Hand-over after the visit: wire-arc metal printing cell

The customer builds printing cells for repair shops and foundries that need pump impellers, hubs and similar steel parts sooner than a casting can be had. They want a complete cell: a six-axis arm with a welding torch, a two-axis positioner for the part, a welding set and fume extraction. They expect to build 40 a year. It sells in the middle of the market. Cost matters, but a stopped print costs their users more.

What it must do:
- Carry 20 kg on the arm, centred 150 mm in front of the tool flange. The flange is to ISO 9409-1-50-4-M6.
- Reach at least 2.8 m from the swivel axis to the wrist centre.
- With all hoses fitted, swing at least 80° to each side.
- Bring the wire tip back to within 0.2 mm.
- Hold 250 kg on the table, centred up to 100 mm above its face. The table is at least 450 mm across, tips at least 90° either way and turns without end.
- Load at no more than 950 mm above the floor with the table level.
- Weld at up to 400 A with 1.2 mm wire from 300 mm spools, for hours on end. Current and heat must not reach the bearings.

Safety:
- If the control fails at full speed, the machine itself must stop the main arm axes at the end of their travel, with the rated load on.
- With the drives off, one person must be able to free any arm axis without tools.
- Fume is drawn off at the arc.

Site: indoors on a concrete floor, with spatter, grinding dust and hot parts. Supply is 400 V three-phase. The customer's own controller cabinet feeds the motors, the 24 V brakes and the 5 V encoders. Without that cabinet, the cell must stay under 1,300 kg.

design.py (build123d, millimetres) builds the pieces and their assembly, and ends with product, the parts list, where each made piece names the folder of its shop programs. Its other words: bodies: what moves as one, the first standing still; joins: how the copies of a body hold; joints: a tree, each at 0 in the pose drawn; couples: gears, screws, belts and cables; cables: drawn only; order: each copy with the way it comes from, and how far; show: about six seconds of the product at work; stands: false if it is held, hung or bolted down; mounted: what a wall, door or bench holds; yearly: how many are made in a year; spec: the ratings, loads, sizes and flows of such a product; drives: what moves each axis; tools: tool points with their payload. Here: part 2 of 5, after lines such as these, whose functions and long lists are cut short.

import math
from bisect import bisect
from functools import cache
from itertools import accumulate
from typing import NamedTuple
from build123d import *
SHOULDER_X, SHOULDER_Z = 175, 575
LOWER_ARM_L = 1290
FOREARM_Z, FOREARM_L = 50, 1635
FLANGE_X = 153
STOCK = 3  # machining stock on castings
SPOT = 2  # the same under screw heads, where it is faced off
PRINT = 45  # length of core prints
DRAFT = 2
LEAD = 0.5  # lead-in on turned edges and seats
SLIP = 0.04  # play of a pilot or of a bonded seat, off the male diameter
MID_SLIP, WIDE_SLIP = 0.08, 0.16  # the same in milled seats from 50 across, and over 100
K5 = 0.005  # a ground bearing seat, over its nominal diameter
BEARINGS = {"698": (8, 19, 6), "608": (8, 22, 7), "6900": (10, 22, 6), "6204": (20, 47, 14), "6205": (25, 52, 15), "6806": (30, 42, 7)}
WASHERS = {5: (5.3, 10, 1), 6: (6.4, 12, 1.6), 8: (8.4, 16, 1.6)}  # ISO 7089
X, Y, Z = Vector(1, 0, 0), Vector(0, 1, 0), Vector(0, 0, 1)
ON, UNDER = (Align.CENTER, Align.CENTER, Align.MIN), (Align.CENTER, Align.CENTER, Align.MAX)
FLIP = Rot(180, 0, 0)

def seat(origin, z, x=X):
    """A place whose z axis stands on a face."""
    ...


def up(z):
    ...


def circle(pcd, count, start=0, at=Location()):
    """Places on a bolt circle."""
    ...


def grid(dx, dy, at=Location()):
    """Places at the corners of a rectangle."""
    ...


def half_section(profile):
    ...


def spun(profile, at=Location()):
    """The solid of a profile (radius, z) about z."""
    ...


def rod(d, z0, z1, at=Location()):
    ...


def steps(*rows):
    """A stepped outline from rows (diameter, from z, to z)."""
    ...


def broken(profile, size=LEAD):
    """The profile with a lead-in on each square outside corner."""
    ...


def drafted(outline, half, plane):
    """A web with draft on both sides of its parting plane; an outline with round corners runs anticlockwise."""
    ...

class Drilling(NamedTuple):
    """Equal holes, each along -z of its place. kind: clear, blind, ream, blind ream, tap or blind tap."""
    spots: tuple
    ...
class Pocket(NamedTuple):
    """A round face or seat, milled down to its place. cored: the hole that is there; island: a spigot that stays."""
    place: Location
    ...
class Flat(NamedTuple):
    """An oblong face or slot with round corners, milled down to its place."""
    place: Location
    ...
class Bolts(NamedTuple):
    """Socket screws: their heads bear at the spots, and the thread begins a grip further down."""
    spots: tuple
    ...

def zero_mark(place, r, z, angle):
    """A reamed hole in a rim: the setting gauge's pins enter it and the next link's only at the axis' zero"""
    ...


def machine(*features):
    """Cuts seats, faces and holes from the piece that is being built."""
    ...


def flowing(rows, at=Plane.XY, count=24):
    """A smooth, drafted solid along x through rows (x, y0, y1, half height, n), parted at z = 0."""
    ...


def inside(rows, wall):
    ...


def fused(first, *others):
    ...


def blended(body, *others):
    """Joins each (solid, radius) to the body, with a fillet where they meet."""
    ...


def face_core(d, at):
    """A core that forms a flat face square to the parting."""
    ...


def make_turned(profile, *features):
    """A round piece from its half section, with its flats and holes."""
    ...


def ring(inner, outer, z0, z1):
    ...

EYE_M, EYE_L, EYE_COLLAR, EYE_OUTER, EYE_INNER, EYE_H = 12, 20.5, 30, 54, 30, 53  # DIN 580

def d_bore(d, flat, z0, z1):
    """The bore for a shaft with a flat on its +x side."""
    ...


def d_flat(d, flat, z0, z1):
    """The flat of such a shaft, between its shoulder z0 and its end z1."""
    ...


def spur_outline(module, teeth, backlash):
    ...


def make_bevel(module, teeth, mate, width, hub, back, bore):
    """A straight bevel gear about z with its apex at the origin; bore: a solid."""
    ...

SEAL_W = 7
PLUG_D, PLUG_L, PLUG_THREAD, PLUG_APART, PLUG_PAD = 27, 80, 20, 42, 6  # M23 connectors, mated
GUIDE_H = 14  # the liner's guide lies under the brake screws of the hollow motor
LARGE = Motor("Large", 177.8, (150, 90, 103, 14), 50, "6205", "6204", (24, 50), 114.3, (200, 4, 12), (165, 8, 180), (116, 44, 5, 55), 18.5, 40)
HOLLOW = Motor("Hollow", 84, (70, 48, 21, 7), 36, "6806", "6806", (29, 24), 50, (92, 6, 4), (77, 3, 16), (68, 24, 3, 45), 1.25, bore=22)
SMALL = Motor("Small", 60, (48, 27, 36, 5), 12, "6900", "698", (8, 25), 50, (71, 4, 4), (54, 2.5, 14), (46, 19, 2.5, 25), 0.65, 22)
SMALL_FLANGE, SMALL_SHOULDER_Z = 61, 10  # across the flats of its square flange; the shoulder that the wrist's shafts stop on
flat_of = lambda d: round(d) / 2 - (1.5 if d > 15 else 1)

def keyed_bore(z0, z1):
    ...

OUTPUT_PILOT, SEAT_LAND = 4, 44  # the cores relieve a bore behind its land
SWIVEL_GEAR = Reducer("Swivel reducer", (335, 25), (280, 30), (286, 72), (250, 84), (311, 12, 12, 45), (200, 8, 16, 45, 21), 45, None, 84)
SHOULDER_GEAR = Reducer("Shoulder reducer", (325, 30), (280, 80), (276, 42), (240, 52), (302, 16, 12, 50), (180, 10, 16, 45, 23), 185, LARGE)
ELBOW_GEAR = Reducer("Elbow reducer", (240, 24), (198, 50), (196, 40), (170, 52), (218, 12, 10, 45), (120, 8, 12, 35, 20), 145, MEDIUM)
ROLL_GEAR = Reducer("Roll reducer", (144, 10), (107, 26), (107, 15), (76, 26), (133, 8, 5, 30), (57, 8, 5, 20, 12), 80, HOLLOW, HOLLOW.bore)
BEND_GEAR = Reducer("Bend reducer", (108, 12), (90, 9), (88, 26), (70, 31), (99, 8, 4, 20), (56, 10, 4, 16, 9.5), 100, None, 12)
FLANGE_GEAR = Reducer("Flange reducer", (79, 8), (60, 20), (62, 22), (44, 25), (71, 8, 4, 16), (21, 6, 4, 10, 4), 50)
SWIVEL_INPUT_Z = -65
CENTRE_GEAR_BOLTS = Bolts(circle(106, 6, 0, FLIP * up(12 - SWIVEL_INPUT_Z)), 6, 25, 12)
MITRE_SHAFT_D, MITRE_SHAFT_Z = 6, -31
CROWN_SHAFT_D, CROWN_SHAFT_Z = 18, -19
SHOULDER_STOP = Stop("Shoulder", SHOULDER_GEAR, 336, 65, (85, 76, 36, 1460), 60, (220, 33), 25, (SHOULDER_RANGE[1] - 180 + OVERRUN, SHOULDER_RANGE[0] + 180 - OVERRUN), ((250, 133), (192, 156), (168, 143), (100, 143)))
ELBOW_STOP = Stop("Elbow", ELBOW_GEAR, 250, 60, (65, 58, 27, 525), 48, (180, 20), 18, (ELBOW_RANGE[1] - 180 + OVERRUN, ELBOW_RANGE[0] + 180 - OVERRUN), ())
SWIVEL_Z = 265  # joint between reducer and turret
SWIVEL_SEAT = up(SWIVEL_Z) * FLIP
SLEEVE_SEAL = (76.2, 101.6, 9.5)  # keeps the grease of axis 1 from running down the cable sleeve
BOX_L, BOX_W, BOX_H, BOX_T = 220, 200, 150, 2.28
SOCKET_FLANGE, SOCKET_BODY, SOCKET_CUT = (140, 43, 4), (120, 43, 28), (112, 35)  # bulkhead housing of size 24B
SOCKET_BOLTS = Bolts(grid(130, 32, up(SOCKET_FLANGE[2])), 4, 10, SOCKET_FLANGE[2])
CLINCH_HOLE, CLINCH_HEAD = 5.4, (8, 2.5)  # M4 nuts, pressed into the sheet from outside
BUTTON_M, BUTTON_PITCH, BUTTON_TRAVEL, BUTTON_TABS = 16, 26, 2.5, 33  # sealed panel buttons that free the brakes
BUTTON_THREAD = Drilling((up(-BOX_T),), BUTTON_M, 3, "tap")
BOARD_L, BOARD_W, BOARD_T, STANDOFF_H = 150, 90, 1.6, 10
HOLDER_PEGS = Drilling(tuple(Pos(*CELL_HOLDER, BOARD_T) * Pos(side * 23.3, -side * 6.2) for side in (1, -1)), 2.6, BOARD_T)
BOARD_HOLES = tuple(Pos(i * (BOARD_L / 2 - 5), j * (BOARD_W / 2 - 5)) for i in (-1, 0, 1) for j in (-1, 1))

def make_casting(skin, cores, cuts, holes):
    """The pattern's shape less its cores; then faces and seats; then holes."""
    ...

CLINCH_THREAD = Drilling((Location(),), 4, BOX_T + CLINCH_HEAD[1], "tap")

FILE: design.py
def make_clinch_nut():
    """Its knurled shank bites into the sheet, and its screw draws the head against it."""
    return make_turned(steps((CLINCH_HOLE + 0.08, 0, -BOX_T), (CLINCH_HEAD[0], -BOX_T, -CLINCH_THREAD.depth), (CLINCH_THREAD.d, -CLINCH_THREAD.depth, 0)))


def make_button_body():
    """Head, threaded barrel and switch block, with two solder tabs."""
    with BuildPart() as body:
        revolve(half_section([(0, -26), *steps((BUTTON_M - 2, -26, -15), (BUTTON_M, -15, 0), (18, 0, 1.2)), (8.2, 2), *steps((12.2, 2, -0.6 - BUTTON_TRAVEL)), (0, -0.6 - BUTTON_TRAVEL)]), Axis.Z)
        with Locations((0, 0, -BUTTON_TABS)), GridLocations(4, 0, 2, 1):
            Box(0.5, 2.8, BUTTON_TABS - 26, align=ON)
    return body.part


def make_button_nut():
    with BuildPart() as nut:
        with BuildSketch(BUTTON_THREAD.spots[0]):
            RegularPolygon(9, 6, major_radius=False)
            Circle(BUTTON_M / 2, mode=Mode.SUBTRACT)
        extrude(amount=-BUTTON_THREAD.depth)
    return nut.part


def make_earth_lug():
    with BuildPart() as lug:
        add([rod(9, 0, 1), Pos(8, 0) * Solid.make_box(10, 5, 1, Plane((-5, -2.5, 0))), rod(5, 8, 18, seat((0, 0, 2.5), X, Z))])
        machine(Drilling((up(1),), 4.3, 1))
    return lug.part


def make_socket():
    length, width, height = SOCKET_BODY
    with BuildPart() as socket:
        for size in (SOCKET_FLANGE, SOCKET_BODY, (SOCKET_CUT[0] - 2, SOCKET_CUT[1] - 1, -22)):
            with BuildSketch():
                RectangleRounded(*size[:2], 4)
            extrude(amount=size[2])
        with BuildSketch(Plane.XY.offset(height)):
            RectangleRounded(length - 8, width - 8, 2)
        extrude(amount=-12, mode=Mode.SUBTRACT)
        machine(SOCKET_BOLTS.clear())
    return socket.part


def make_board():
    with BuildPart() as board:
        Box(BOARD_L, BOARD_W, BOARD_T, align=ON)
        machine(Drilling(tuple(s * up(BOARD_T) for s in BOARD_HOLES), 3.2, BOARD_T), HOLDER_PEGS)
    return board.part


STANDOFF_THREAD = Drilling((up(STANDOFF_H),), 3, STANDOFF_H, "tap")


def make_standoff():
    with BuildPart() as standoff:
        with BuildSketch():
            RegularPolygon(2.75, 6, major_radius=False)
        extrude(amount=STANDOFF_H)
        machine(STANDOFF_THREAD)
    return standoff.part


# ---------------------------------------------------------------- turret, with the spur stage of axis 1
SPUR_MODULE, CENTRE_TEETH, PINION_TEETH, SPUR_BACKLASH = 2, 100, 30, 0.1
SPUR_APART = SPUR_MODULE * (CENTRE_TEETH + PINION_TEETH) / 2
CENTRE_GEAR_W, PINION_W, PINION_HUB = 20, 24, 14
SWIVEL_MOTOR_Z = 378
SWIVEL_MOTOR = seat((-SPUR_APART, 0, SWIVEL_MOTOR_Z), -Z, -X)
SWIVEL_MOTOR_BOLTS = LARGE.mount_bolts.at(SWIVEL_MOTOR)
GEAR_ROOM_Z = 354
SHOULDER_Y, DRUM_R, DRUM_END = -85, 168, 88
SHOULDER_SEAT = seat((SHOULDER_X, SHOULDER_Y, SHOULDER_Z), -Y, -X)
SLEEVE_D, SLEEVE_BORE, SLEEVE_L, SLEEVE_FLANGE, SLEEVE_PILOT = SLEEVE_SEAL[0], 69.85, 200, (104, 4), 76
SLEEVE = up(GEAR_ROOM_Z + 5) * FLIP
SLEEVE_TRACK = (SLEEVE_L - 32, SLEEVE_L - 6)  # hardened and ground for the seal's lip, which the cone below leads on
SLEEVE_BOLTS = Bolts(circle(90, 4, 45, up(SLEEVE_FLANGE[1])), 4, 12, SLEEVE_FLANGE[1])
SLEEVE_PROFILE = broken([*steps((SLEEVE_PILOT - MID_SLIP, -4, 0), (SLEEVE_FLANGE[0], 0, SLEEVE_FLANGE[1]), (SLEEVE_D + 1, SLEEVE_FLANGE[1], SLEEVE_TRACK[0] - 2), (SLEEVE_D, *SLEEVE_TRACK)),
                         (SLEEVE_D / 2 - 1.7, SLEEVE_L), *steps((SLEEVE_BORE, SLEEVE_L, -4))])
SKIRT_R = 170
EYES = Drilling(tuple(Rot(0, 0, a) * seat((SKIRT_R, 0, 322), X, Z) for a in (55, -125)), EYE_M, 24, "blind tap")  # the eye bolts lift the column
DECK_R, DECK_Z = 125, 371  # the skirt's top rises from here, with the draft
GREASE_PORTS = Drilling(tuple(Rot(0, 0, a) * Pos(DECK_R, 0, DECK_Z) * Rot(0, DRAFT, 0) * Pos(-13, 0) for a in (62, 94, -62, -94)), 10, 18, "tap")
DRUM_VENTS = Drilling(circle(258, 8, 22.5, SHOULDER_SEAT * FLIP * up(DRUM_END - SHOULDER_Y)), 6.6, 22)  # they air the motor, and take the screws of the milling fixture
TURRET_CUTS = [*[p.at(SWIVEL_SEAT) for p in SWIVEL_GEAR.housing_seat(274, 350)], *[p.at(SHOULDER_SEAT) for p in SHOULDER_GEAR.housing_seat(274, 345)],
               Flat(SWIVEL_MOTOR * FLIP, LARGE.size + 4, LARGE.size + 4, STOCK), Pocket(SWIVEL_MOTOR * FLIP * up(-8), LARGE.spigot, 8, 108, 1),
               Pocket(SLEEVE, SLEEVE_FLANGE[0] + 2, 5, 68), Pocket(SLEEVE * up(-5), SLEEVE_PILOT, 5, 68, LEAD)]
TURRET_HOLES = [SWIVEL_GEAR.case_bolts.at(SWIVEL_SEAT).tapped(), SHOULDER_STOP.bolts.at(SHOULDER_SEAT).tapped(), SWIVEL_MOTOR_BOLTS.tapped(24),
                EYES, GREASE_PORTS, SLEEVE_BOLTS.at(SLEEVE).tapped(), zero_mark(Location(), SKIRT_R, SWIVEL_Z + 12, 0), zero_mark(SHOULDER_SEAT, DRUM_R - 2.4, -12, 180)]


@cache
def turret_skin():
    skirt = spun([(0, SWIVEL_Z - STOCK), (SKIRT_R, SWIVEL_Z - STOCK), (SKIRT_R, 364, 14), (DECK_R, DECK_Z), (0, DECK_Z + DECK_R * math.tan(math.radians(DRAFT)))])
    boss = spun([(0, 290), (104, 302, 12), (122, 360), (122, SWIVEL_MOTOR_Z - 8), (104, SWIVEL_MOTOR_Z + STOCK), (0, SWIVEL_MOTOR_Z + STOCK)], Pos(-SPUR_APART, 0))
    neck = drafted([(58, 356), (150, 356), (225, 440), (175, 520), (16, 530)], 74, Plane.XZ)
    drum = spun([(0, STOCK), (DRUM_R - 3, STOCK), (DRUM_R, SHOULDER_Y), (DRUM_R - 6, SHOULDER_Y - DRUM_END, 36), (0, SHOULDER_Y - DRUM_END)], SHOULDER_SEAT)
    return blended(drum, (neck, 0), (skirt, 12), (boss, 0))


def turret_cores():
    far = SHOULDER_Y - DRUM_END
    gears = spun([(0, SWIVEL_Z - STOCK - PRINT), (SKIRT_R + 8, SWIVEL_Z - STOCK - PRINT), (SKIRT_R + 8, SWIVEL_Z - STOCK), (137, SWIVEL_Z - STOCK), (137, GEAR_ROOM_Z, 8), (34, GEAR_ROOM_Z), (34, 400), (0, 400)])
    pinion = spun([(0, 316), (94, 316, 8), (109, GEAR_ROOM_Z), (54, GEAR_ROOM_Z), (54, SWIVEL_MOTOR_Z + STOCK), (108, SWIVEL_MOTOR_Z + STOCK), (108, SWIVEL_MOTOR_Z + PRINT), (0, SWIVEL_MOTOR_Z + PRINT)], Pos(-SPUR_APART, 0))
    drum = spun([(0, PRINT), (135, PRINT), (137, STOCK), (137, -37), (150, -52, 8), (148, far + 18, 20), (122, far + 16, 5), (122, far), (120, far - PRINT), (0, far - PRINT)], SHOULDER_SEAT)
    neck = drafted([(72, 374), (146, 374), (200, 440), (170, 500), (45, 500)], 50, Plane.XZ)
    return [fused(gears, pinion), fused(drum, neck)]


def make_turret():
    return make_casting(turret_skin(), turret_cores(), TURRET_CUTS, [DRUM_VENTS, *TURRET_HOLES])


CENTRE_GEAR_PILOT = 4  # its collar, ground after the teeth are hardened, centres it on the reducer's input
CENTRE_GEAR_PROFILE = broken(steps((SWIVEL_GEAR.sleeve + 14, -CENTRE_GEAR_PILOT, 0), (SPUR_MODULE * (CENTRE_TEETH + 2), 0, CENTRE_GEAR_W), (160, CENTRE_GEAR_W, 12), (SWIVEL_GEAR.bore, 12, 0),
                                   (SWIVEL_GEAR.sleeve, 0, -CENTRE_GEAR_PILOT)))
CENTRE_GEAR = SWIVEL_SEAT * up(SWIVEL_INPUT_Z) * FLIP
CENTRE_GEAR_HOLES = [CENTRE_GEAR_BOLTS.at(CENTRE_GEAR.inverse() * SWIVEL_SEAT).clear()]
PINION_PROFILE = broken(steps((44, -PINION_HUB, 0), (SPUR_MODULE * (PINION_TEETH + 2), 0, PINION_W), (24, PINION_W, -PINION_HUB)))
PINION_SET_SCREW = Drilling((seat((22, 0, -PINION_HUB / 2), X, Z),), 5, 7, "tap")


def make_spur(profile, teeth, width, *features):
    with BuildPart() as gear:
        revolve(half_section(profile), Axis.Z)
        add(rod(SPUR_MODULE * (teeth + 4), 0, width).cut(Solid.extrude(spur_outline(SPUR_MODULE, teeth, SPUR_BACKLASH), Z * width)), mode=Mode.SUBTRACT)
        machine(*features)
    return gear.part


def make_centre_gear():
    return make_spur(CENTRE_GEAR_PROFILE, CENTRE_TEETH, CENTRE_GEAR_W, *CENTRE_GEAR_HOLES)


def make_swivel_pinion():
    with BuildPart() as pinion:
        add(make_spur(PINION_PROFILE, PINION_TEETH, PINION_W, PINION_SET_SCREW))
        add(keyed_bore(-PINION_HUB, PINION_W), mode=Mode.SUBTRACT)
    return pinion.part


def make_tube(d, wall, length):
    return make_turned(ring(d - 2 * wall, d, 0, length))


def make_set_screw(m, length):
    with BuildPart() as screw:
        Cylinder(m / 2, length, align=UNDER)
        with BuildSketch():
            RegularPolygon(m / 4, 6, major_radius=False)
        extrude(amount=-0.4 * m, mode=Mode.SUBTRACT)
    return screw.part


def make_grease_plug():
    with BuildPart() as plug:
        revolve(half_section([(0, -10), *steps((10, -10, 0), (15, 0, 4)), (0, 4)]), Axis.Z)
        with BuildSketch(Plane.XY.offset(4)):
            RegularPolygon(2.5, 6, major_radius=False)
        extrude(amount=-5, mode=Mode.SUBTRACT)
    return plug.part


def make_relief_valve():
    """Its sprung ball lets out air and spent grease, and nothing in."""
    with BuildPart() as valve:
        revolve(half_section([*steps((10, -10, 0), (8, 0, 6), (3, 6, 5)), (0, 5), (0, -10)]), Axis.Z)
        with BuildSketch():
            RegularPolygon(6.5, 6, major_radius=False)
        extrude(amount=4)
    return valve.part


# ---------------------------------------------------------------- lower arm: x along it, y along its axes
ELBOW_Y = -152
ARM_WALL = 9
ARM_ROWS = [(-134, -176, -152, 26, 3), (-112, -194, -147, 80, 3.5), (-62, -217, -144, 120, 4), (0, -240, -143, 135, 5), (80, -264, -147, 134, 5), (170, -284, -158, 124, 5),
            (300, -304, -176, 110, 5), (450, -320, -191, 101, 5), (600, -328, -200, 94, 5), (900, -320, -207, 86, 5), (1100, -297, -208, 87, 5),
            (1200, -284, -208, 94, 4.5), (1290, -272, -208, 101, 4), (1350, -260, -210, 80, 3.5), (1390, -240, -216, 24, 3)]
ARM_ROOM_ROWS = [(85, -232, -174, 52, 3), (170, -275, -180, 115, 5), (300, -295, -194, 101, 5), *inside(ARM_ROWS[7:10], ARM_WALL), (1100, -288, -223, 78, 5), (1170, -276, -224, 70, 4),
                 (1235, -260, -228, 36, 3)]  # the wall is thicker under the stops' lugs
ARM_SHOULDER = seat((0, SHOULDER_Y, 0), -Y)
ARM_ELBOW = seat((LOWER_ARM_L, ELBOW_Y, 0), -Y)
ARM_HUBS = [(SHOULDER_GEAR, ARM_SHOULDER, 146, 108), (ELBOW_GEAR, ARM_ELBOW, 112, 76)]  # reducer, place, radius of the hub and of its screw pocket
HOSE_PAD, HOSE_PAD_R, HOSE_WINDOW = seat((630, -338, 0), -Y), 62, 60
POST_PAD, POST_PAD_R = seat((1100, -308, 0), -Y), 24
INLET_D = 40
ARM_OUTLET, ARM_OUTLET_R = seat((1040, -202, 0), Y), 30  # the harness leaves on the elbow's side, where the folding arm never meets it
HOSE_PLATE_L, HOSE_PLATE_W, HOSE_PLATE_T = 280, 130, 12.7
HOSE_PLATE_BOLTS = Bolts(grid(68, 68, up(HOSE_PLATE_T)), 8, 25, HOSE_PLATE_T)
POST_STUD = Drilling((POST_PAD,), 10, 20, "tap")
HUB_RELIEF = 8  # the hubs' middles lie back and pass grease to the reducers, whose own ports are left out
HUB_STEP = 56.5  # the shoulder's hub steps back to clear the stop ring and its screws
relief_d = lambda g: g.output_screws[0] - 32
ARM_GREASE_PORTS = [Drilling(circle(relief_d(g) - 30, 2, 90, place * up(g.output[1] + g.output_screws[4])), 10, g.output_screws[4] - HUB_RELIEF, "tap") for g, place, *_ in ARM_HUBS]
ARM_CUTS = [*[p.at(place) for g, place, r, _ in ARM_HUBS for p in g.link_seat(2 * r + 10, relief_d(g) - 8)], Pocket(HOSE_PAD, 2 * HOSE_PAD_R + 8, STOCK, HOSE_WINDOW), Pocket(POST_PAD, 2 * POST_PAD_R + 8, STOCK),
            Pocket(ARM_OUTLET, 2 * ARM_OUTLET_R + 8, STOCK), Pocket(ARM_OUTLET * up(-28), INLET_D, 28, 0, 1),
            Pocket(ARM_SHOULDER * up(HUB_STEP) * FLIP, 312, HUB_STEP - SHOULDER_GEAR.output[1] + OUTPUT_PILOT, island=SHOULDER_GEAR.front[0] - 2)]
HUB_FLOOR = ARM_SHOULDER * up(SHOULDER_GEAR.output[1] + SHOULDER_GEAR.output_screws[4])
HUB_CLAMP = Drilling((HUB_FLOOR * Pos(50, 0),), 10, SHOULDER_GEAR.output_screws[4] - HUB_RELIEF, "tap")  # holds the harness; its stud goes in with sealant
ARM_EARTH = Bolts((HUB_FLOOR * Pos(10, -28, 1) * Rot(0, 0, 180),), 4, 8, 1)
ARM_LUGS = [(SHOULDER_STOP, ARM_SHOULDER, 1), (ELBOW_STOP, ARM_ELBOW, -1)]  # stop, its place, and the side of it on which the lug stands
ARM_SCREW_SPOTS = [spot for g, place, *_ in ARM_HUBS for spot in g.output_bolts.at(place).sunk(SPOT)]
ARM_FITTING_SPOTS = [*[Pocket(s, 20, SPOT) for ports in ARM_GREASE_PORTS for s in ports.spots], Pocket(HUB_CLAMP.spots[0], 26, SPOT), Pocket(ARM_EARTH.tapped().spots[0] * Pos(12, 0), 36, SPOT)]
ARM_HOLES = [*[g.output_bolts.at(place).clear() for g, place, *_ in ARM_HUBS], HOSE_PLATE_BOLTS.at(HOSE_PAD).tapped(), POST_STUD, *ARM_GREASE_PORTS, HUB_CLAMP, ARM_EARTH.tapped(),
             *[zero_mark(place, r, z, angle) for (_, place, r, _), z, angle in zip(ARM_HUBS, (HUB_STEP + 6, ELBOW_GEAR.output[1] + 2), (-90, 90))]]


def arm_lug(stop, place, side):
    """Its flat cheeks cover the end of a damper; its bowed sides widen toward the root."""
    (radius, z), half, t = stop.track, stop.pad / 2, stop.lug
    outline = lambda w, y: Wire([edge for s in (1, -1) for edge in (Edge.make_three_point_arc((s * w, y, -t), (s * (w + 3), y, 0), (s * w, y, t)), Edge.make_line((-w, y, s * t), (w, y, s * t)))])
    lug = Solid.make_loft([outline(half + 6, -62), outline(half, half + 2)], ruled=True)
    return Pos((place * Pos(side * radius, 0, z)).position) * lug.fillet(3, lug.edges().group_by(Axis.Y)[-1])


@cache
def lower_arm_skin():
    hubs = []
    for (g, place, r, _), high in zip(ARM_HUBS, (50, 44)):
        face = g.output[1] - OUTPUT_PILOT - STOCK
        hubs.append(spun([(0, face), (r, face), (r, face + high, 12), (0, face + high + 9)], place))
    pads = [spun([(0, -30), (r + 8, -30), (r, STOCK), (0, STOCK)], place) for place, r in ((HOSE_PAD, HOSE_PAD_R), (POST_PAD, POST_PAD_R), (ARM_OUTLET, ARM_OUTLET_R))]
    return blended(flowing(ARM_ROWS, count=40), *zip(hubs + pads + [arm_lug(*lug) for lug in ARM_LUGS], (0, 12, 12, 12, 0, 10, 6)))


def lower_arm_cores():
    pockets, faces = [], []
    for g, place, r, pocket in ARM_HUBS:
        floor = g.output[1] + g.output_screws[4] + SPOT
        pockets.append(spun([(0, floor), (pocket, floor, 4), (pocket + 4, floor + 165 * r / 145), (0, floor + 165 * r / 145)], place))
        face, middle = g.output[1] - OUTPUT_PILOT - STOCK, g.output[1] + HUB_RELIEF
        faces.append(spun([(0, face - 22), (r + 8, face - 22), (r + 8, face), (relief_d(g) / 2 + 1, face), (relief_d(g) / 2, middle, 4), (0, middle)], place))
    window = spun([(0, -40), *steps((HOSE_WINDOW, -40, STOCK), (2 * HOSE_PAD_R + 10, STOCK, PRINT)), (0, PRINT)], HOSE_PAD)
    return [fused(flowing(ARM_ROOM_ROWS), *pockets, window), *faces, *[face_core(2 * r + 10, pad * up(STOCK)) for pad, r in ((POST_PAD, POST_PAD_R), (ARM_OUTLET, ARM_OUTLET_R))]]


def make_lower_arm():
    return make_casting(lower_arm_skin(), lower_arm_cores(), ARM_CUTS + ARM_SCREW_SPOTS + ARM_FITTING_SPOTS, ARM_HOLES)


# ---------------------------------------------------------------- elbow housing and forearm tube: x along the forearm
SIDEWAYS = Plane((0, 0, 0), x_dir=X, z_dir=-Y)
ELBOW_WALL = 8
ELBOW_ROWS = [(-226, 36, 74, 18, 2.2), (-212, 4, 106, 48, 2.5), (-180, -34, 130, 74, 3), (-120, -76, 146, 90, 3.5), (0, -104, 152, 97, 4), (150, -82, 148, 96, 4),
              (370, -56, 142, 90, 3.2), (500, -42, 138, 86, 2.4), (590, -36, 136, 85, 2.05)]
ELBOW_ROOM_ROWS = [(-214, 42, 68, 12, 2.2), (-202, 10, 100, 41, 2.5), (-174, -26, 121, 66, 3), *inside(ELBOW_ROWS[3:7], ELBOW_WALL), (500, -33, 129, 77, 2.4), (566, -12, 112, 62, 2.05)]
ELBOW_SEAT = seat((0, ELBOW_Y, 0), -Y)
ELBOW_DRUM_R, ELBOW_OPENING = 125, 208
ELBOW_COVER = seat((0, 104, 0), Y)
ELBOW_COVER_BOLTS = Bolts(circle(227, 6, 0, up(5)), 4, 14, 5)
ELBOW_INLET = seat((-165, -94, 66), -Y)
TUBE_X, ROLL_X = 600, 1210  # the joints at both ends of the forearm tube
TUBE_L, TUBE_FLANGE_D, TUBE_FLANGE_T, TUBE_SPIGOT = ROLL_X - TUBE_X, 192, 18, 140
TUBE = seat((TUBE_X, 0, FOREARM_Z), X, Y)
TUBE_BOLTS = Bolts(circle(172, 10, 18, up(TUBE_FLANGE_T + WASHERS[8][2])), 8, 35, TUBE_FLANGE_T + WASHERS[8][2], WASHERS[8][2])
BULKHEAD_T, BULKHEAD_SUNK, ELBOW_MOUTH = 6.35, 17, 116  # the arm's harness ends in sockets on this plate, and the wrist's leads plug into them
BULKHEAD = TUBE * up(-BULKHEAD_SUNK)
BULKHEAD_SOCKETS = Drilling(circle(76, 6, 0, up(BULKHEAD_T)), PLUG_THREAD, BULKHEAD_T, "tap")  # power and encoder of axes 4, 5 and 6 in turn
BULKHEAD_BOLTS = Bolts(circle(128, 3, 30, up(BULKHEAD_T)), 4, 14, BULKHEAD_T)
BULKHEAD_EARTH = Bolts((seat((0, -6, -1), -Z, -Y), seat((0, 6, BULKHEAD_T + 1), Z, Y)), 4, 8, 1)
BULKHEAD_HOLES = [BULKHEAD_BOLTS.clear(), BULKHEAD_SOCKETS, BULKHEAD_EARTH.tapped(BULKHEAD_T)]
FEEDER_Z, FEEDER_PADS = 160, (270, 520)
BRACKET_T = 3.04
BRACKET_BOLTS = Bolts(grid(FEEDER_PADS[1] - FEEDER_PADS[0], 70, Pos(sum(FEEDER_PADS) / 2, 0, FEEDER_Z + BRACKET_T)), 8, 16, BRACKET_T)
ELBOW_CUTS = [*[p.at(ELBOW_SEAT) for p in ELBOW_GEAR.housing_seat(192, 256)], Pocket(ELBOW_COVER, 256, STOCK, ELBOW_OPENING), Pocket(ELBOW_INLET * up(-42), INLET_D, 42, 0, 1),
              Pocket(TUBE, TUBE_FLANGE_D + 10, STOCK, 128), Pocket(BULKHEAD, TUBE_SPIGOT, BULKHEAD_SUNK, ELBOW_MOUTH, 1), *[Flat(Pos(x, 0, FEEDER_Z), 60, 130, 6) for x in FEEDER_PADS]]
ELBOW_HOLES = [ELBOW_STOP.bolts.at(ELBOW_SEAT).tapped(), ELBOW_COVER_BOLTS.at(ELBOW_COVER).tapped(), TUBE_BOLTS.at(TUBE).tapped(), BRACKET_BOLTS.tapped(),
               BULKHEAD_BOLTS.at(BULKHEAD).tapped(), zero_mark(ELBOW_SEAT, ELBOW_DRUM_R - 3.5, -12, 180)]


@cache
def elbow_skin():
    far = ELBOW_Y - ELBOW_COVER.position.Y - STOCK
    drum = spun([(0, STOCK), (ELBOW_DRUM_R - 4, STOCK), (ELBOW_DRUM_R, ELBOW_Y), (ELBOW_DRUM_R - 3, far), (0, far)], ELBOW_SEAT)
    flange = spun([(0, -70), (78, -70), (TUBE_FLANGE_D / 2, -30, 10), (TUBE_FLANGE_D / 2, STOCK), (0, STOCK)], TUBE)
    inlet = spun([(0, -60), (33, -60), (30, 0), (0, 0)], ELBOW_INLET)
    pads = [drafted([(x - 24, 108), (x + 24, 108), (x + 18, FEEDER_Z + 5), (x - 18, FEEDER_Z + 5)], 50, SIDEWAYS) for x in FEEDER_PADS]
    return blended(flowing(ELBOW_ROWS, SIDEWAYS, 32), *zip((drum, flange, inlet, *pads), (14, 0, 6, 6, 6)))


def elbow_cores():
    far = ELBOW_Y - ELBOW_COVER.position.Y - STOCK
    drum = spun([(0, PRINT), (94, PRINT), (96, STOCK), (96, -30), (114, -42), (116, ELBOW_Y), (114, far + 26), (ELBOW_OPENING / 2, far + 18), (ELBOW_OPENING / 2, far), (ELBOW_OPENING / 2 - 2, far - PRINT), (0, far - PRINT)], ELBOW_SEAT)
    front = spun([(0, -48), *steps((128, -48, -38), (ELBOW_MOUTH, -30, STOCK - BULKHEAD_SUNK), (128, STOCK - BULKHEAD_SUNK, STOCK), (TUBE_FLANGE_D + 12, STOCK, PRINT)), (0, PRINT)], TUBE)
    return [fused(flowing(ELBOW_ROOM_ROWS, SIDEWAYS), drum, front)]


def make_elbow_housing():
    return make_casting(elbow_skin(), elbow_cores(), ELBOW_CUTS, ELBOW_HOLES)


def make_bulkhead(drilled=True):
    return make_turned(ring(0, TUBE_SPIGOT - 1, 0, BULKHEAD_T), *BULKHEAD_HOLES * drilled)


ELBOW_COVER_CUTS = [Pocket(Location(), ELBOW_OPENING + 42, STOCK, island=ELBOW_OPENING - 2)]
ELBOW_COVER_HOLES = [ELBOW_COVER_BOLTS.at(FLIP).clear()]


def elbow_cover_skin():
    r = ELBOW_OPENING / 2
    return spun([(0, -22), (r - 22, -20, 60), (r + 2, -5), (r + 15.7, -5, 2), (r + 16, STOCK), (0, STOCK)])


def elbow_cover_cores():
    r = ELBOW_OPENING / 2
    return [spun([(0, -17), (r - 24, -15, 55), (r - 7, -4), (r - 6, STOCK), (r - 8, PRINT), (0, PRINT)])]


def make_elbow_cover():
    return make_casting(elbow_cover_skin(), elbow_cover_cores(), ELBOW_COVER_CUTS, ELBOW_COVER_HOLES)


def make_grommet(hole):
    """Rubber, 1 over the hole that it is pushed into."""
    return make_turned(broken(steps((hole + 1, -14, 0), (hole + 12, 0, 8), (hole - 9, 8, -14)), 1))


WRIST_FLANGE_T = 10
WRIST_BOLTS = ROLL_GEAR.case_bolts._replace(grip=ROLL_GEAR.flange[1] + WRIST_FLANGE_T).at(up(WRIST_FLANGE_T))
TUBE_CUTS = [Pocket(FLIP * up(5), 150, STOCK, 122), Pocket(FLIP, TUBE_FLANGE_D + 20, 5 + STOCK, island=TUBE_SPIGOT - WIDE_SLIP), *[p.at(up(TUBE_L)) for p in ROLL_GEAR.housing_seat(102, 154, SEAT_LAND)]]
TUBE_BACK_FACE = Pocket(up(TUBE_FLANGE_T), TUBE_FLANGE_D + 2, SPOT, island=154)  # under the washers
TUBE_HOLES = [TUBE_BOLTS.clear(), WRIST_BOLTS.at(up(TUBE_L)).tapped()]


def forearm_tube_skin():
    r, end = TUBE_FLANGE_D / 2, TUBE_L + STOCK
    return spun([(0, -5 - STOCK), (74, -5 - STOCK), (75, -STOCK), (r, -STOCK), (r, TUBE_FLANGE_T + SPOT), (75, TUBE_FLANGE_T + SPOT, 3), (73, 90), (64, end - 62, 40), (72, end - 30, 20), (72, end), (0, end)])


def forearm_tube_cores():
    r, end = TUBE_FLANGE_D / 2 + 6, TUBE_L + STOCK
    bore = spun([(0, -PRINT), (r, -PRINT), (r, -STOCK), (75, -STOCK), (74, -5 - STOCK), (61, -5 - STOCK), (61, 15), (66, 50), (66, 90), (57, end - 64), (51, end - 33), (51, end), (80, end), (80, end + PRINT), (0, end + PRINT)])
    return [bore, spun(ring(156, 2 * r + 30, TUBE_FLANGE_T + SPOT, TUBE_FLANGE_T + 25))]


def make_forearm_tube():
    return make_casting(forearm_tube_skin(), forearm_tube_cores(), [*TUBE_CUTS, TUBE_BACK_FACE], TUBE_HOLES)

# ---------------------------------------------------------------- wrist: a slide-in module; x = 0 at the wrist centre
KNUCKLE_X = -175  # joint between spindle and knuckle
ROLL_TO_KNUCKLE = FOREARM_L + KNUCKLE_X - ROLL_X  # along z from the roll reducer's seat
SPINDLE_BEARING, SPINDLE_FLOAT = (100, 116, 8), 1  # the reducer locates the spindle, and this bearing slides in its seat
SPINDLE_BORE, SPINDLE_MOUTH, SPINDLE_FLANGE_D, SPINDLE_FLANGE_T, SPINDLE_SPIGOT = 88.9, 93, 132, 12, 98
SPINDLE_BEARING_Z = ROLL_TO_KNUCKLE - SPINDLE_FLANGE_T - 2 - SPINDLE_BEARING[2]
WRIST_HOUSING_D, WRIST_HOUSING_BORE = 122, 101.6
WRIST_HOUSING_PROFILE = broken(steps(
    (ROLL_GEAR.flange[0], ROLL_GEAR.flange[1], ROLL_GEAR.flange[1] + WRIST_FLANGE_T), (WRIST_HOUSING_D, ROLL_GEAR.flange[1] + WRIST_FLANGE_T, SPINDLE_BEARING_Z + SPINDLE_BEARING[2] + 1),
    (SPINDLE_BEARING[1] + SLIP, SPINDLE_BEARING_Z + SPINDLE_BEARING[2] + 1, SPINDLE_BEARING_Z - SPINDLE_FLOAT), (SPINDLE_BEARING[1] - 4, SPINDLE_BEARING_Z - SPINDLE_FLOAT, SPINDLE_BEARING_Z - 4),
    (WRIST_HOUSING_BORE, SPINDLE_BEARING_Z - 4, ROLL_GEAR.front[1] + 2), (ROLL_GEAR.front[0], ROLL_GEAR.front[1] + 2, ROLL_GEAR.flange[1])))
WRIST_HOUSING_HOLES = [WRIST_BOLTS.clear(0, WRIST_FLANGE_T), zero_mark(Location(), WRIST_HOUSING_D / 2, SPINDLE_BEARING_Z - 12, 0)]
SPINDLE_END = (ROLL_GEAR.output[1] - 2, ROLL_GEAR.output[1] + ROLL_GEAR.output_screws[4])
SPINDLE_PROFILE = broken(steps(
    (SPINDLE_BEARING[0] - 0.6, SPINDLE_END[0], SPINDLE_BEARING_Z - 4), (SPINDLE_BEARING[0] - SLIP, SPINDLE_BEARING_Z - 4, SPINDLE_BEARING_Z + SPINDLE_BEARING[2]),
    (SPINDLE_BEARING[0] + 4, SPINDLE_BEARING_Z + SPINDLE_BEARING[2], ROLL_TO_KNUCKLE - SPINDLE_FLANGE_T), (SPINDLE_FLANGE_D, ROLL_TO_KNUCKLE - SPINDLE_FLANGE_T, ROLL_TO_KNUCKLE),
    (SPINDLE_SPIGOT - 3 * SLIP, ROLL_TO_KNUCKLE, ROLL_TO_KNUCKLE + 2.5), (SPINDLE_MOUTH, ROLL_TO_KNUCKLE + 2.5, ROLL_TO_KNUCKLE - 90),
    (SPINDLE_BORE, ROLL_TO_KNUCKLE - 90, SPINDLE_END[1]), (SPINDLE_MOUTH, SPINDLE_END[1], SPINDLE_END[0])))
KNUCKLE_FLANGE_T = 10
KNUCKLE_BOLTS = Bolts(circle(SPINDLE_FLANGE_D - 10, 6, 30, up(ROLL_TO_KNUCKLE + KNUCKLE_FLANGE_T + WASHERS[5][2])), 5, 20, KNUCKLE_FLANGE_T + WASHERS[5][2], WASHERS[5][2])
SPINDLE_PIN_D, SPINDLE_PIN_L = 5, 20  # the disc slips in and is turned until spring pins enter the holes
SPINDLE_PINS = tuple(Rot(0, 0, 90 * k) * seat((SPINDLE_BEARING[0] / 2 - 0.3, 0, SPINDLE_END[1] - 6), X, Z) for k in range(4))
SPINDLE_HOLES = [KNUCKLE_BOLTS.tapped(SPINDLE_FLANGE_T), Drilling(SPINDLE_PINS, SPINDLE_PIN_D, 4), zero_mark(Location(), SPINDLE_FLANGE_D / 2, ROLL_TO_KNUCKLE - SPINDLE_FLANGE_T / 2, 0)]
LINER_D, LINER_WALL, LINER_L, LINER_SEAT = 20.637, 0.9, 183, 20.8
LINER_LIP = 18  # the mouths at both ends are narrower than the liner, so that no lead lies on its edge; the wrist motors' plugs pass them
LINER_TOP = SPINDLE_END[1] + 12  # against a shoulder in the disc's hub; its far end runs in the guide
SPINDLE_DISC_PROFILE = broken([*steps((SPINDLE_MOUTH - SLIP, *SPINDLE_END), (LINER_SEAT + 12, SPINDLE_END[1], LINER_TOP + 10)), (LINER_LIP / 2 + 4, LINER_TOP + 10), (LINER_LIP / 2 + 1, LINER_TOP + 6),
                               *steps((LINER_LIP, LINER_TOP + 2, LINER_TOP), (LINER_SEAT, LINER_TOP, ROLL_GEAR.output[1]), (ROLL_GEAR.output[0], ROLL_GEAR.output[1], SPINDLE_END[0]))])
SPINDLE_DISC_HOLES = [ROLL_GEAR.output_bolts.clear(), Drilling(SPINDLE_PINS, SPINDLE_PIN_D, SPINDLE_PIN_L + 2, "blind")]


def make_wrist_housing():
    return make_turned(WRIST_HOUSING_PROFILE, *WRIST_HOUSING_HOLES)


def make_roll_spindle():
    return make_turned(SPINDLE_PROFILE, *SPINDLE_HOLES)


def make_spindle_disc():
    return make_turned(SPINDLE_DISC_PROFILE, *SPINDLE_DISC_HOLES)


LINER_END = LINER_TOP - LINER_L + ROLL_GEAR.back[1]  # from the hollow motor's face
GUIDE_BORE = Drilling((up(HOLLOW.end_z - 0.5),), 21, HOLLOW.end_z - LINER_END + 1, "blind ream")
GUIDE_BELL = 10  # radius of the mouth


def make_liner_guide():
    """A cup over the encoder, with a notch for its plug, a plain bearing for the liner, and a round bell mouth whose lip covers the liner's end."""
    m, r, lip = HOLLOW, GUIDE_BORE.d / 2, LINER_LIP / 2
    top, floor, end = m.encoder_z - 2, m.end_z - 0.5, m.end_z - 0.5 - GUIDE_BORE.depth
    mouth = end - 3 - GUIDE_BELL
    with BuildPart() as guide:
        revolve(half_section([*steps((m.brake[0], top, top - GUIDE_H)), (lip + GUIDE_BELL + 3, top - GUIDE_H), (lip + GUIDE_BELL + 3, mouth, 2), (lip, mouth, GUIDE_BELL), (lip, end - 0.6 * (r - lip)), (r, end),
                              (r, floor - 1.5), (r + 1.5, floor), *steps((m.encoder_d + 0.2, floor, top))]), Axis.Z)
        with Locations(m.encoder_socket * up(7)):
            Box(20, 11, 26, mode=Mode.SUBTRACT)
        machine(m.brake_bolts.clear(0, GUIDE_H))
    return guide.part


KNUCKLE_R, KNUCKLE_BORE, KNUCKLE_Y = 54, 90, (-29, 48)
KNUCKLE_ROLL = seat((ROLL_X - FOREARM_L, 0, 0), X, Y)  # the roll reducer's seat, seen from the knuckle
KNUCKLE_BACK = seat((KNUCKLE_X, 0, 0), -X, Y)
BEND_MOTOR = seat((KNUCKLE_X + 3, 0, 0), X, -Y)
BEND_SEAT = seat((0, KNUCKLE_Y[0], 0), -Y)  # the reducer lies on axis 5 and is its bearing
FLANGE_MOTOR_Y, MOTOR_WALL = 22, 16  # the wall closes the bevel gears' greased room
FLANGE_MOTOR = seat((0, FLANGE_MOTOR_Y, 0), -Y, Z)
PINION_BEARING_X, PINION_FLOAT = -87, 2  # the motor locates the pinion's shaft, and this bearing slides in its seat
NECK_ROWS = [(-168, -49, 50, 49, 2), (-135, -47, 50, 46, 2.1), (-112, -42, 50, 37, 2.4), (-92, -35, 50, 29, 3), (-62, -28, 49.5, 27, 3.5), (-30, -27, 47, 27, 3.5)]
CAP_SEAT, CAP_T, CAP_H, CAP_BORE, CAP_WALL = seat((0, KNUCKLE_Y[1], 0), Y), 4, 81, 86, 2.5
CAP_BOLTS = Bolts(circle(99, 4, 45, up(CAP_T)), 4, 12, CAP_T)
CAP_PROFILE = broken([(0, CAP_H), (CAP_BORE / 2 - 4, CAP_H), *steps((CAP_BORE + 2 * CAP_WALL, CAP_H - 6.5, CAP_T), (2 * KNUCKLE_R, CAP_T, 0), (KNUCKLE_BORE - 3 * SLIP, 0, -2), (CAP_BORE, -2, CAP_H - 8)),
                      (CAP_BORE / 2 - 5, CAP_H - 3), (0, CAP_H - 3)])
WRIST_CABLE_WAY = Drilling((seat((KNUCKLE_X + 3, 38.5, 0), (-50, 1, 0), Z),), 16, 130)  # the plugs of axis 6 pass it
BEVEL_PORTS = Drilling((seat((KNUCKLE_R, -4, 0), X, Z), Pos(-68, 8, 27.4)), 10, 14, "tap")  # grease goes in at the nose until it leaves by the relief valve on the neck
KNUCKLE_EARTH = Bolts((KNUCKLE_BACK * Pos(0, 38, -2),), 4, 8, 1)
KNUCKLE_BACK_FACE = Pocket(KNUCKLE_BACK * up(-KNUCKLE_FLANGE_T) * FLIP, SPINDLE_FLANGE_D + 2, SPOT, island=110)  # under the washers
KNUCKLE_CUTS = [Pocket(KNUCKLE_BACK, SPINDLE_FLANGE_D + 8, STOCK, 46), Pocket(KNUCKLE_BACK * up(-3), SPINDLE_SPIGOT, 3, 46, LEAD), Pocket(KNUCKLE_BACK * up(-11), SMALL.spigot, 8, 46, LEAD),
                Pocket(seat((PINION_BEARING_X + PINION_FLOAT, 0, 0), -X, Y), BEARINGS["6204"][1] + SLIP, 28 + PINION_FLOAT, 41), *[p.at(BEND_SEAT) for p in BEND_GEAR.housing_seat(KNUCKLE_BORE - 2 * STOCK, 2 * KNUCKLE_R + 8)],
                Pocket(CAP_SEAT, 2 * KNUCKLE_R + 8, STOCK, KNUCKLE_BORE - 2 * STOCK), Pocket(FLANGE_MOTOR * FLIP, KNUCKLE_BORE, KNUCKLE_Y[1] - FLANGE_MOTOR_Y, 46, LEAD),
                Pocket(FLANGE_MOTOR * FLIP * up(-4), SMALL.spigot, 4, 46)]
KNUCKLE_HOLES = [KNUCKLE_BOLTS.at(KNUCKLE_ROLL).clear(), *[SMALL.mount_bolts.at(place).tapped() for place in (BEND_MOTOR, FLANGE_MOTOR)], BEND_GEAR.case_bolts.at(BEND_SEAT).tapped(),
                 CAP_BOLTS.at(CAP_SEAT).tapped(), WRIST_CABLE_WAY, BEVEL_PORTS, KNUCKLE_EARTH.tapped(), zero_mark(BEND_SEAT, KNUCKLE_R, -8, 90)]


@cache
def knuckle_skin():
    drum = spun(ring(0, 2 * KNUCKLE_R, STOCK, KNUCKLE_Y[0] - KNUCKLE_Y[1] - STOCK), BEND_SEAT)
    flange = spun(ring(0, SPINDLE_FLANGE_D, STOCK, -KNUCKLE_FLANGE_T - SPOT), KNUCKLE_BACK)
    return blended(flowing(NECK_ROWS, count=14), (drum, 8), (flange, 0))


def knuckle_cores():
    far, wall, wide, room = KNUCKLE_Y[0] - KNUCKLE_Y[1] - STOCK, KNUCKLE_Y[0] - FLANGE_MOTOR_Y, 2 * KNUCKLE_R + 6, KNUCKLE_BORE - 2 * STOCK
    drum = spun([(0, 25), *steps((wide, 25, STOCK), (room, STOCK, wall + MOTOR_WALL), (46, wall + MOTOR_WALL, wall - STOCK), (room, wall - STOCK, far), (wide, far, far - 25)), (0, far - 25)], BEND_SEAT)
    neck = spun([(0, 25), *steps((SPINDLE_FLANGE_D + 8, 25, STOCK), (46, STOCK, -7)), (25, -10), (25, -63), (20.5, -66), (20.5, -92), (17, -96), (17, KNUCKLE_X + 8), (0, KNUCKLE_X + 8)], KNUCKLE_BACK)
    return [fused(drum, neck), spun(ring(102, SPINDLE_FLANGE_D + 24, -KNUCKLE_FLANGE_T - 16, -KNUCKLE_FLANGE_T - SPOT), KNUCKLE_BACK)]


def make_knuckle():
    return make_casting(knuckle_skin(), knuckle_cores(), [*KNUCKLE_CUTS, KNUCKLE_BACK_FACE], KNUCKLE_HOLES)


def make_knuckle_cap():
    return make_turned(CAP_PROFILE, CAP_BOLTS.clear())


BEVEL_MODULE, BEVEL_TEETH, BEVEL_FACE = 1.5, (16, 24), 7
BEVEL_BORE, BEVEL_BACK = 10, 30
NOSE_SHIM, MITRE_SHIM = (8, 14, 0.5), (6, 12, 1)  # DIN 988; their thickness is picked to set the backlash of the bevel gears
SLEEVE_END_D, SLEEVE_END_Z = 16, SMALL_SHOULDER_Z + NOSE_SHIM[2]  # both wrist shafts are pushed home on a motor's shoulder and its shim, with a set screw on the nose's flat
NOSE_SCREW = Drilling((seat((SLEEVE_END_D / 2, 0, SMALL.nose[1] - 7), X, Z),), 4, 5, "tap")
NOSE_HOLES = [Drilling((up(SLEEVE_END_Z) * FLIP,), SMALL.nose[0], SMALL.nose[1] - SLEEVE_END_Z + 1, "blind ream"), NOSE_SCREW]
APEX_Z = -BEND_MOTOR.position.X  # along z from the motor's face
PINION_BEARING_Z = (APEX_Z + PINION_BEARING_X - BEARINGS["6204"][2], APEX_Z + PINION_BEARING_X)
PINION_SHAFT_END = APEX_Z - 14
PINION_SHAFT_PROFILE = broken([(0, SLEEVE_END_Z), *steps(
    (SLEEVE_END_D, SLEEVE_END_Z, PINION_BEARING_Z[0] - 30), (24, PINION_BEARING_Z[0] - 30, PINION_BEARING_Z[0]), (BEARINGS["6204"][0] + K5, *PINION_BEARING_Z),
    (18, PINION_BEARING_Z[1], APEX_Z - BEVEL_BACK), (BEVEL_BORE - SLIP, APEX_Z - BEVEL_BACK, PINION_SHAFT_END)), (0, PINION_SHAFT_END)], 0.4)
PINION_SHAFT_CUTS = [d_flat(BEVEL_BORE, flat_of(BEVEL_BORE), APEX_Z - BEVEL_BACK + 2, PINION_SHAFT_END)]


def make_pinion_shaft():
    return make_turned(PINION_SHAFT_PROFILE, *PINION_SHAFT_CUTS, *NOSE_HOLES)


def make_bend_pinion():
    bore = d_bore(BEVEL_BORE, flat_of(BEVEL_BORE), 0, BEVEL_BACK).fuse(rod(BEVEL_BORE, BEVEL_BACK - 5, BEVEL_BACK))
    return make_bevel(BEVEL_MODULE, *BEVEL_TEETH, BEVEL_FACE, 18, BEVEL_BACK, bore)


def make_crown_gear():
    back = -KNUCKLE_Y[0] - BEND_GEAR.back[1]
    return make_bevel(BEVEL_MODULE, *BEVEL_TEETH[::-1], BEVEL_FACE, 30, back, d_bore(CROWN_SHAFT_D, flat_of(CROWN_SHAFT_D), 0, back))


# swing body: x toward the flange; the belt shaft of axis 6 comes to it through the hollow reducer of axis 5
HUB_PILOT, CHEEK_T = 2, 17
CHEEK_Y = KNUCKLE_Y[0] - BEND_GEAR.output[1] + HUB_PILOT
HUB_FACE = seat((0, CHEEK_Y, 0), -Y)
CHEEK = HUB_FACE * up(CHEEK_T)
HUB_BOLTS = BEND_GEAR.output_bolts.at(BEND_SEAT)
CROWN = seat((0, 0, 0), -Y)
CROSS_X, CHEEK_NOSE_R = 75, 42  # the cross shaft; a belt of 82 teeth joins two pulleys of 30, and an idler takes up its 6 of slack
IDLER_BEARING, IDLER_Y, IDLER_THROW, IDLER_FOOT = (12, 24, 10), 12.8, 2.5, 3
IDLER = CHEEK * Pos(CROSS_X / 2, IDLER_Y)
IDLER_BOLT = Bolts((Pos(IDLER_THROW, 0, IDLER_FOOT + IDLER_BEARING[2]),), 4, 20, IDLER_FOOT + IDLER_BEARING[2])
CROSS = seat((CROSS_X, 0, 0), -Y)
HEAD_R, HEAD_END = 45, 134
FLANGE_SEAT = seat((113, 0, 0), X, Y)
BELT_COVER_H, BELT_COVER_WALL = 24, 2.5
BELT_COVER_BOLTS = Bolts(tuple(CHEEK * Pos(x, y, BELT_COVER_H - 5) for x, y in ((-46, 0), (30, 41), (30, -41), (104, 0))), 4, 25, BELT_COVER_H - 5)
CROSS_BEARINGS = (24, -CHEEK_Y + CHEEK_T - BEARINGS["608"][2])
BELT_SEAL = BEND_SEAT * up(BEND_GEAR.output[1] + SEAL_W) * FLIP  # against the reducer, its lip toward the bevel gears' grease; the belt shaft's bearing slides in the bore behind it
SWING_CUTS = [Flat(CHEEK * Pos(34, 0), 200, 130, STOCK), Pocket(BELT_SEAL * FLIP, BEARINGS["608"][1] + SLIP, CHEEK_T - HUB_PILOT - SEAL_W, 0, LEAD), Pocket(BELT_SEAL * up(SEAL_W + 1) * FLIP, SMALL.seal, SEAL_W + 1),
              *HUB_BOLTS.sunk(CHEEK_T - HUB_PILOT - HUB_BOLTS.grip),
              Pocket(HUB_FACE * FLIP, 2 * KNUCKLE_R + 4, STOCK), Pocket(HUB_FACE * up(HUB_PILOT) * FLIP, BEND_GEAR.output[0], HUB_PILOT),
              Pocket(CROSS * up(CROSS_BEARINGS[0]), BEARINGS["608"][1] + SLIP, CROSS_BEARINGS[1] - CROSS_BEARINGS[0] + BEARINGS["608"][2], 0, LEAD), Pocket(CROSS * up(3), 20.4, CROSS_BEARINGS[0] - 3),
              Pocket(seat((HEAD_END, 0, 0), X, Y), 2 * HEAD_R + 8, STOCK, 54), Pocket(FLANGE_SEAT, FLANGE_GEAR.flange[0] + 1, HEAD_END - 113, 54, LEAD),
              Pocket(FLANGE_SEAT * up(-21), FLANGE_GEAR.back[0], 21, 0, LEAD), Pocket(FLANGE_SEAT * up(-40), 22, 22)]
SWING_HOLES = [HUB_BOLTS.clear(), FLANGE_GEAR.case_bolts.at(FLANGE_SEAT).tapped(), BELT_COVER_BOLTS.tapped(), IDLER_BOLT.at(IDLER).tapped(CHEEK_T),
               zero_mark(HUB_FACE, KNUCKLE_R, CHEEK_T / 2, 90), zero_mark(FLANGE_SEAT, HEAD_R, -8, 270)]


def oval(less=0):
    """Two arcs and their tangents, round the hub and the cross shaft."""
    r0, r1 = KNUCKLE_R - less, CHEEK_NOSE_R - less
    s = (r0 - r1) / CROSS_X
    c = math.sqrt(1 - s * s)
    a, b, a2, b2 = (r0 * s, r0 * c), (CROSS_X + r1 * s, r1 * c), (r0 * s, -r0 * c), (CROSS_X + r1 * s, -r1 * c)
    return Face(Wire([Edge.make_three_point_arc(a, (-r0, 0), a2), Edge.make_line(a2, b2), Edge.make_three_point_arc(b2, (CROSS_X + r1, 0), b), Edge.make_line(b, a)]))


@cache
def swing_skin():
    cheek = HUB_FACE * up(-STOCK) * Solid.extrude(oval(), Z * (CHEEK_T + 2 * STOCK))
    head = spun([(0, 68), (14, 69), (HEAD_R, 92, 6), (HEAD_R, HEAD_END + STOCK), (0, HEAD_END + STOCK)], seat((0, 0, 0), X, Y))
    nose = spun([(0, -19), (17.5, -16, 6), (17.5, -CHEEK_Y), (0, -CHEEK_Y)], CROSS)
    bridge = drafted([(CROSS_X + 2, -10), (CROSS_X + 2, CHEEK_Y - 2), (110, CHEEK_Y - 2), (122, -30), (122, -10)], 19, Plane.XY)
    return fused(cheek, nose, head, bridge)


def swing_cores():
    outer = CHEEK * Pos(34, 0, STOCK) * Solid.make_box(200, 130, 20, Plane((-100, -65, 0)))
    inner = HUB_FACE * up(-STOCK - 16) * Solid.extrude(oval(-6), Z * 16)
    mouth = spun([(0, -16), *steps((54, -16, HEAD_END - 113 + STOCK), (2 * HEAD_R + 8, HEAD_END - 113 + STOCK, PRINT)), (0, PRINT)], FLANGE_SEAT)
    return [outer, inner.cut(swing_skin()).solid(), mouth]


def make_swing_body():
    return make_casting(swing_skin(), swing_cores(), SWING_CUTS, SWING_HOLES)


def make_belt_cover():
    bolts = BELT_COVER_BOLTS.at(CHEEK.inverse())
    with BuildPart() as cover:
        extrude(oval(), BELT_COVER_H, dir=Z)
        fillet(cover.edges().group_by(Axis.Z)[-1], 2.5)
        extrude(oval(BELT_COVER_WALL), BELT_COVER_H - BELT_COVER_WALL, dir=Z, mode=Mode.SUBTRACT)
        with Locations(*[s * up(-bolts.grip) for s in bolts.spots]):
            Cylinder(6.2, BELT_COVER_H - 2, align=ON)
        machine(*bolts.sunk(5), bolts.clear())
    return cover.part


MITRE_MODULE, MITRE_TEETH, MITRE_FACE, MITRE_BACK = 1, 18, 4, 17
PULLEY_TEETH, BELT_PITCH, BELT_W, BELT_T = 30, 3, 9, 1.2
PULLEY_D, PULLEY_L, PULLEY_Z = PULLEY_TEETH * BELT_PITCH / math.pi - 0.76, 18, -CHEEK_Y + CHEEK_T + 2
PULLEY_HUB = 16
PULLEY_SET_SCREW = Drilling((seat((PULLEY_HUB / 2, 0, PULLEY_L - 3), X, Z),), 3, PULLEY_HUB / 2 - flat_of(8), "tap")
CROSS_SHAFT_ENDS = (7, PULLEY_Z + PULLEY_L)
CROSS_SHAFT_PROFILE = broken([(0, CROSS_SHAFT_ENDS[0]), *steps(
    (MITRE_SHAFT_D - SLIP, CROSS_SHAFT_ENDS[0], MITRE_BACK), (8 + K5, MITRE_BACK, CROSS_BEARINGS[0] + BEARINGS["608"][2]), (11, CROSS_BEARINGS[0] + BEARINGS["608"][2], CROSS_BEARINGS[1]),
    (8 + K5, CROSS_BEARINGS[1], PULLEY_Z - 2), (8 - SLIP, PULLEY_Z - 1, CROSS_SHAFT_ENDS[1])), (0, CROSS_SHAFT_ENDS[1])], 0.3)
CROSS_SHAFT_CUTS = [d_flat(MITRE_SHAFT_D, flat_of(MITRE_SHAFT_D), MITRE_BACK - 1, CROSS_SHAFT_ENDS[0]), d_flat(8, flat_of(8), PULLEY_Z - 1, CROSS_SHAFT_ENDS[1])]
BELT_SHAFT_D = BEARINGS[SMALL.front][0]  # it takes the same seal as the motor
BELT_SHAFT_PULLEY = FLANGE_MOTOR_Y + PULLEY_Z  # along z from the motor's face
BELT_SHAFT_PROFILE = broken([(0, SLEEVE_END_Z), *steps(
    (SLEEVE_END_D, SLEEVE_END_Z, SMALL.nose[1] + 6), (BELT_SHAFT_D, SMALL.nose[1] + 6, FLANGE_MOTOR_Y + CROSS_BEARINGS[1]), (8 + K5, FLANGE_MOTOR_Y + CROSS_BEARINGS[1], BELT_SHAFT_PULLEY - 2),
    (8 - SLIP, BELT_SHAFT_PULLEY - 1, BELT_SHAFT_PULLEY + PULLEY_L)), (0, BELT_SHAFT_PULLEY + PULLEY_L)], 0.3)
BELT_SHAFT_CUTS = [d_flat(8, flat_of(8), BELT_SHAFT_PULLEY - 1, BELT_SHAFT_PULLEY + PULLEY_L)]
ECCENTRIC_PROFILE = broken([(0, 0), *steps((IDLER_BEARING[0] + 3, 0, IDLER_FOOT), (IDLER_BEARING[0] - SLIP, IDLER_FOOT, IDLER_BOLT.grip)), (0, IDLER_BOLT.grip)], 0.3)
ECCENTRIC_HOLES = [IDLER_BOLT.clear(), Drilling((Pos(-3.2, 0, IDLER_BOLT.grip),), 2.5, 6, "blind")]


def make_belt_shaft():
    return make_turned(BELT_SHAFT_PROFILE, *BELT_SHAFT_CUTS, *NOSE_HOLES)


def make_idler_eccentric():
    """A pin key in its second hole turns it about its screw, until the belt is taut."""
    return make_turned(ECCENTRIC_PROFILE, *ECCENTRIC_HOLES)


def make_cross_shaft():
    return make_turned(CROSS_SHAFT_PROFILE, *CROSS_SHAFT_CUTS)


def make_mitre_gear():
    bore = d_bore(MITRE_SHAFT_D, flat_of(MITRE_SHAFT_D), 0, MITRE_BACK).fuse(rod(MITRE_SHAFT_D, MITRE_BACK - 4, MITRE_BACK))
    return make_bevel(MITRE_MODULE, MITRE_TEETH, MITRE_TEETH, MITRE_FACE, 12, MITRE_BACK, bore)


def make_pulley():
    with BuildPart() as pulley:
        with BuildSketch():
            Circle(PULLEY_D / 2)
            with PolarLocations(PULLEY_D / 2 - 0.3, PULLEY_TEETH):
                Circle(0.95, mode=Mode.SUBTRACT)
        extrude(amount=BELT_W + 2)
        add([rod(PULLEY_D + 4, 0, 1), rod(PULLEY_D + 4, BELT_W + 2, BELT_W + 3), rod(PULLEY_HUB, BELT_W + 3, PULLEY_L)])
        add(d_bore(8, flat_of(8), 0, PULLEY_L), mode=Mode.SUBTRACT)
        machine(PULLEY_SET_SCREW)
    return pulley.part


def belt_loop(out):
    """The belt's way round both pulleys and under the idler, this far out from its teeth."""
    r, q, half = PULLEY_D / 2 + out, IDLER_BEARING[1] / 2 + BELT_T - out, CROSS_X / 2
    wrap = math.asin((r + q) / math.hypot(half, IDLER_Y)) - math.atan2(IDLER_Y, half)
    a, b = (r * math.sin(wrap), r * math.cos(wrap)), (half - q * math.sin(wrap), IDLER_Y - q * math.cos(wrap))
    a2, b2 = ((CROSS_X - x, y) for x, y in (a, b))
    return Face(Wire([Edge.make_three_point_arc(a, (-r, 0), (0, -r)), Edge.make_line((0, -r), (CROSS_X, -r)), Edge.make_three_point_arc((CROSS_X, -r), (CROSS_X + r, 0), a2),
                      Edge.make_line(a2, b2), Edge.make_three_point_arc(b2, (half, IDLER_Y - q), b), Edge.make_line(b, a)]))


def make_belt():
    with BuildPart() as belt:
        extrude(belt_loop(BELT_T), BELT_W, dir=Z)
        extrude(belt_loop(0), BELT_W, dir=Z, mode=Mode.SUBTRACT)
    return belt.part


# tool flange to ISO 9409-1-50-4-M6: z = 0 on its face
FLANGE_D, FLANGE_RECESS, FLANGE_PCD, FLANGE_PIN = 63, 31.5, 50, 6
FLANGE_T = FLANGE_X - FLANGE_SEAT.position.X - FLANGE_GEAR.output[1]
FLANGE_PROFILE = broken([(0, -FLANGE_T), *steps((FLANGE_GEAR.output[0], -FLANGE_T, -FLANGE_T - 2), (FLANGE_D, -FLANGE_T - 2, 0), (FLANGE_RECESS, 0, -6)), (0, -6)])
FLANGE_BOLTS = FLANGE_GEAR.output_bolts.at(up(-FLANGE_T - FLANGE_GEAR.output[1]))
INSULATOR_D, INSULATOR_T, INSULATOR_SUNK = 114, 15, 8
INSULATOR_BOLTS = Bolts(circle(FLANGE_PCD, 4, 45, up(INSULATOR_T - INSULATOR_SUNK)), 6, 16, INSULATOR_T - INSULATOR_SUNK, WASHERS[6][2])
FLANGE_DOWEL = Pos(FLANGE_PCD / 2, 0)
FLANGE_CUTS = FLANGE_BOLTS.sunk(FLANGE_T - 6 - FLANGE_BOLTS.grip)
FLANGE_HOLES = [FLANGE_BOLTS.clear(), INSULATOR_BOLTS.tapped(), Drilling((FLANGE_DOWEL,), FLANGE_PIN, 10, "blind ream")]
FLANGE_MARK = zero_mark(Location(), FLANGE_D / 2, -8, 180)


def make_tool_flange():
    return make_turned(FLANGE_PROFILE, *FLANGE_CUTS, *FLANGE_HOLES, FLANGE_MARK)


# ---------------------------------------------------------------- torch: z = 0 on the flange, z toward the work
CRASH_BOX_H = 39
TOOL_PILOT, TOOL_PILOT_L = 25, 4  # with a dowel, on each side of the collision switch
CRASH_BOX_DOWEL, HOLDER_DOWEL = Pos(-42, 0, INSULATOR_T), Pos(-28, 0, INSULATOR_T + CRASH_BOX_H)
CRASH_BOX_BOLTS = Bolts(circle(102, 4, 45, FLIP * up(WASHERS[5][2])), 5, 25, INSULATOR_T + WASHERS[5][2], WASHERS[5][2])
INSULATOR_PROFILE = broken([(0, -5), *steps((FLANGE_RECESS - SLIP, -5, 0), (INSULATOR_D, 0, INSULATOR_T), (TOOL_PILOT - SLIP, INSULATOR_T, INSULATOR_T + TOOL_PILOT_L)), (0, INSULATOR_T + TOOL_PILOT_L)])
INSULATOR_CUTS = INSULATOR_BOLTS.sunk(INSULATOR_SUNK + INSULATOR_BOLTS.washer)
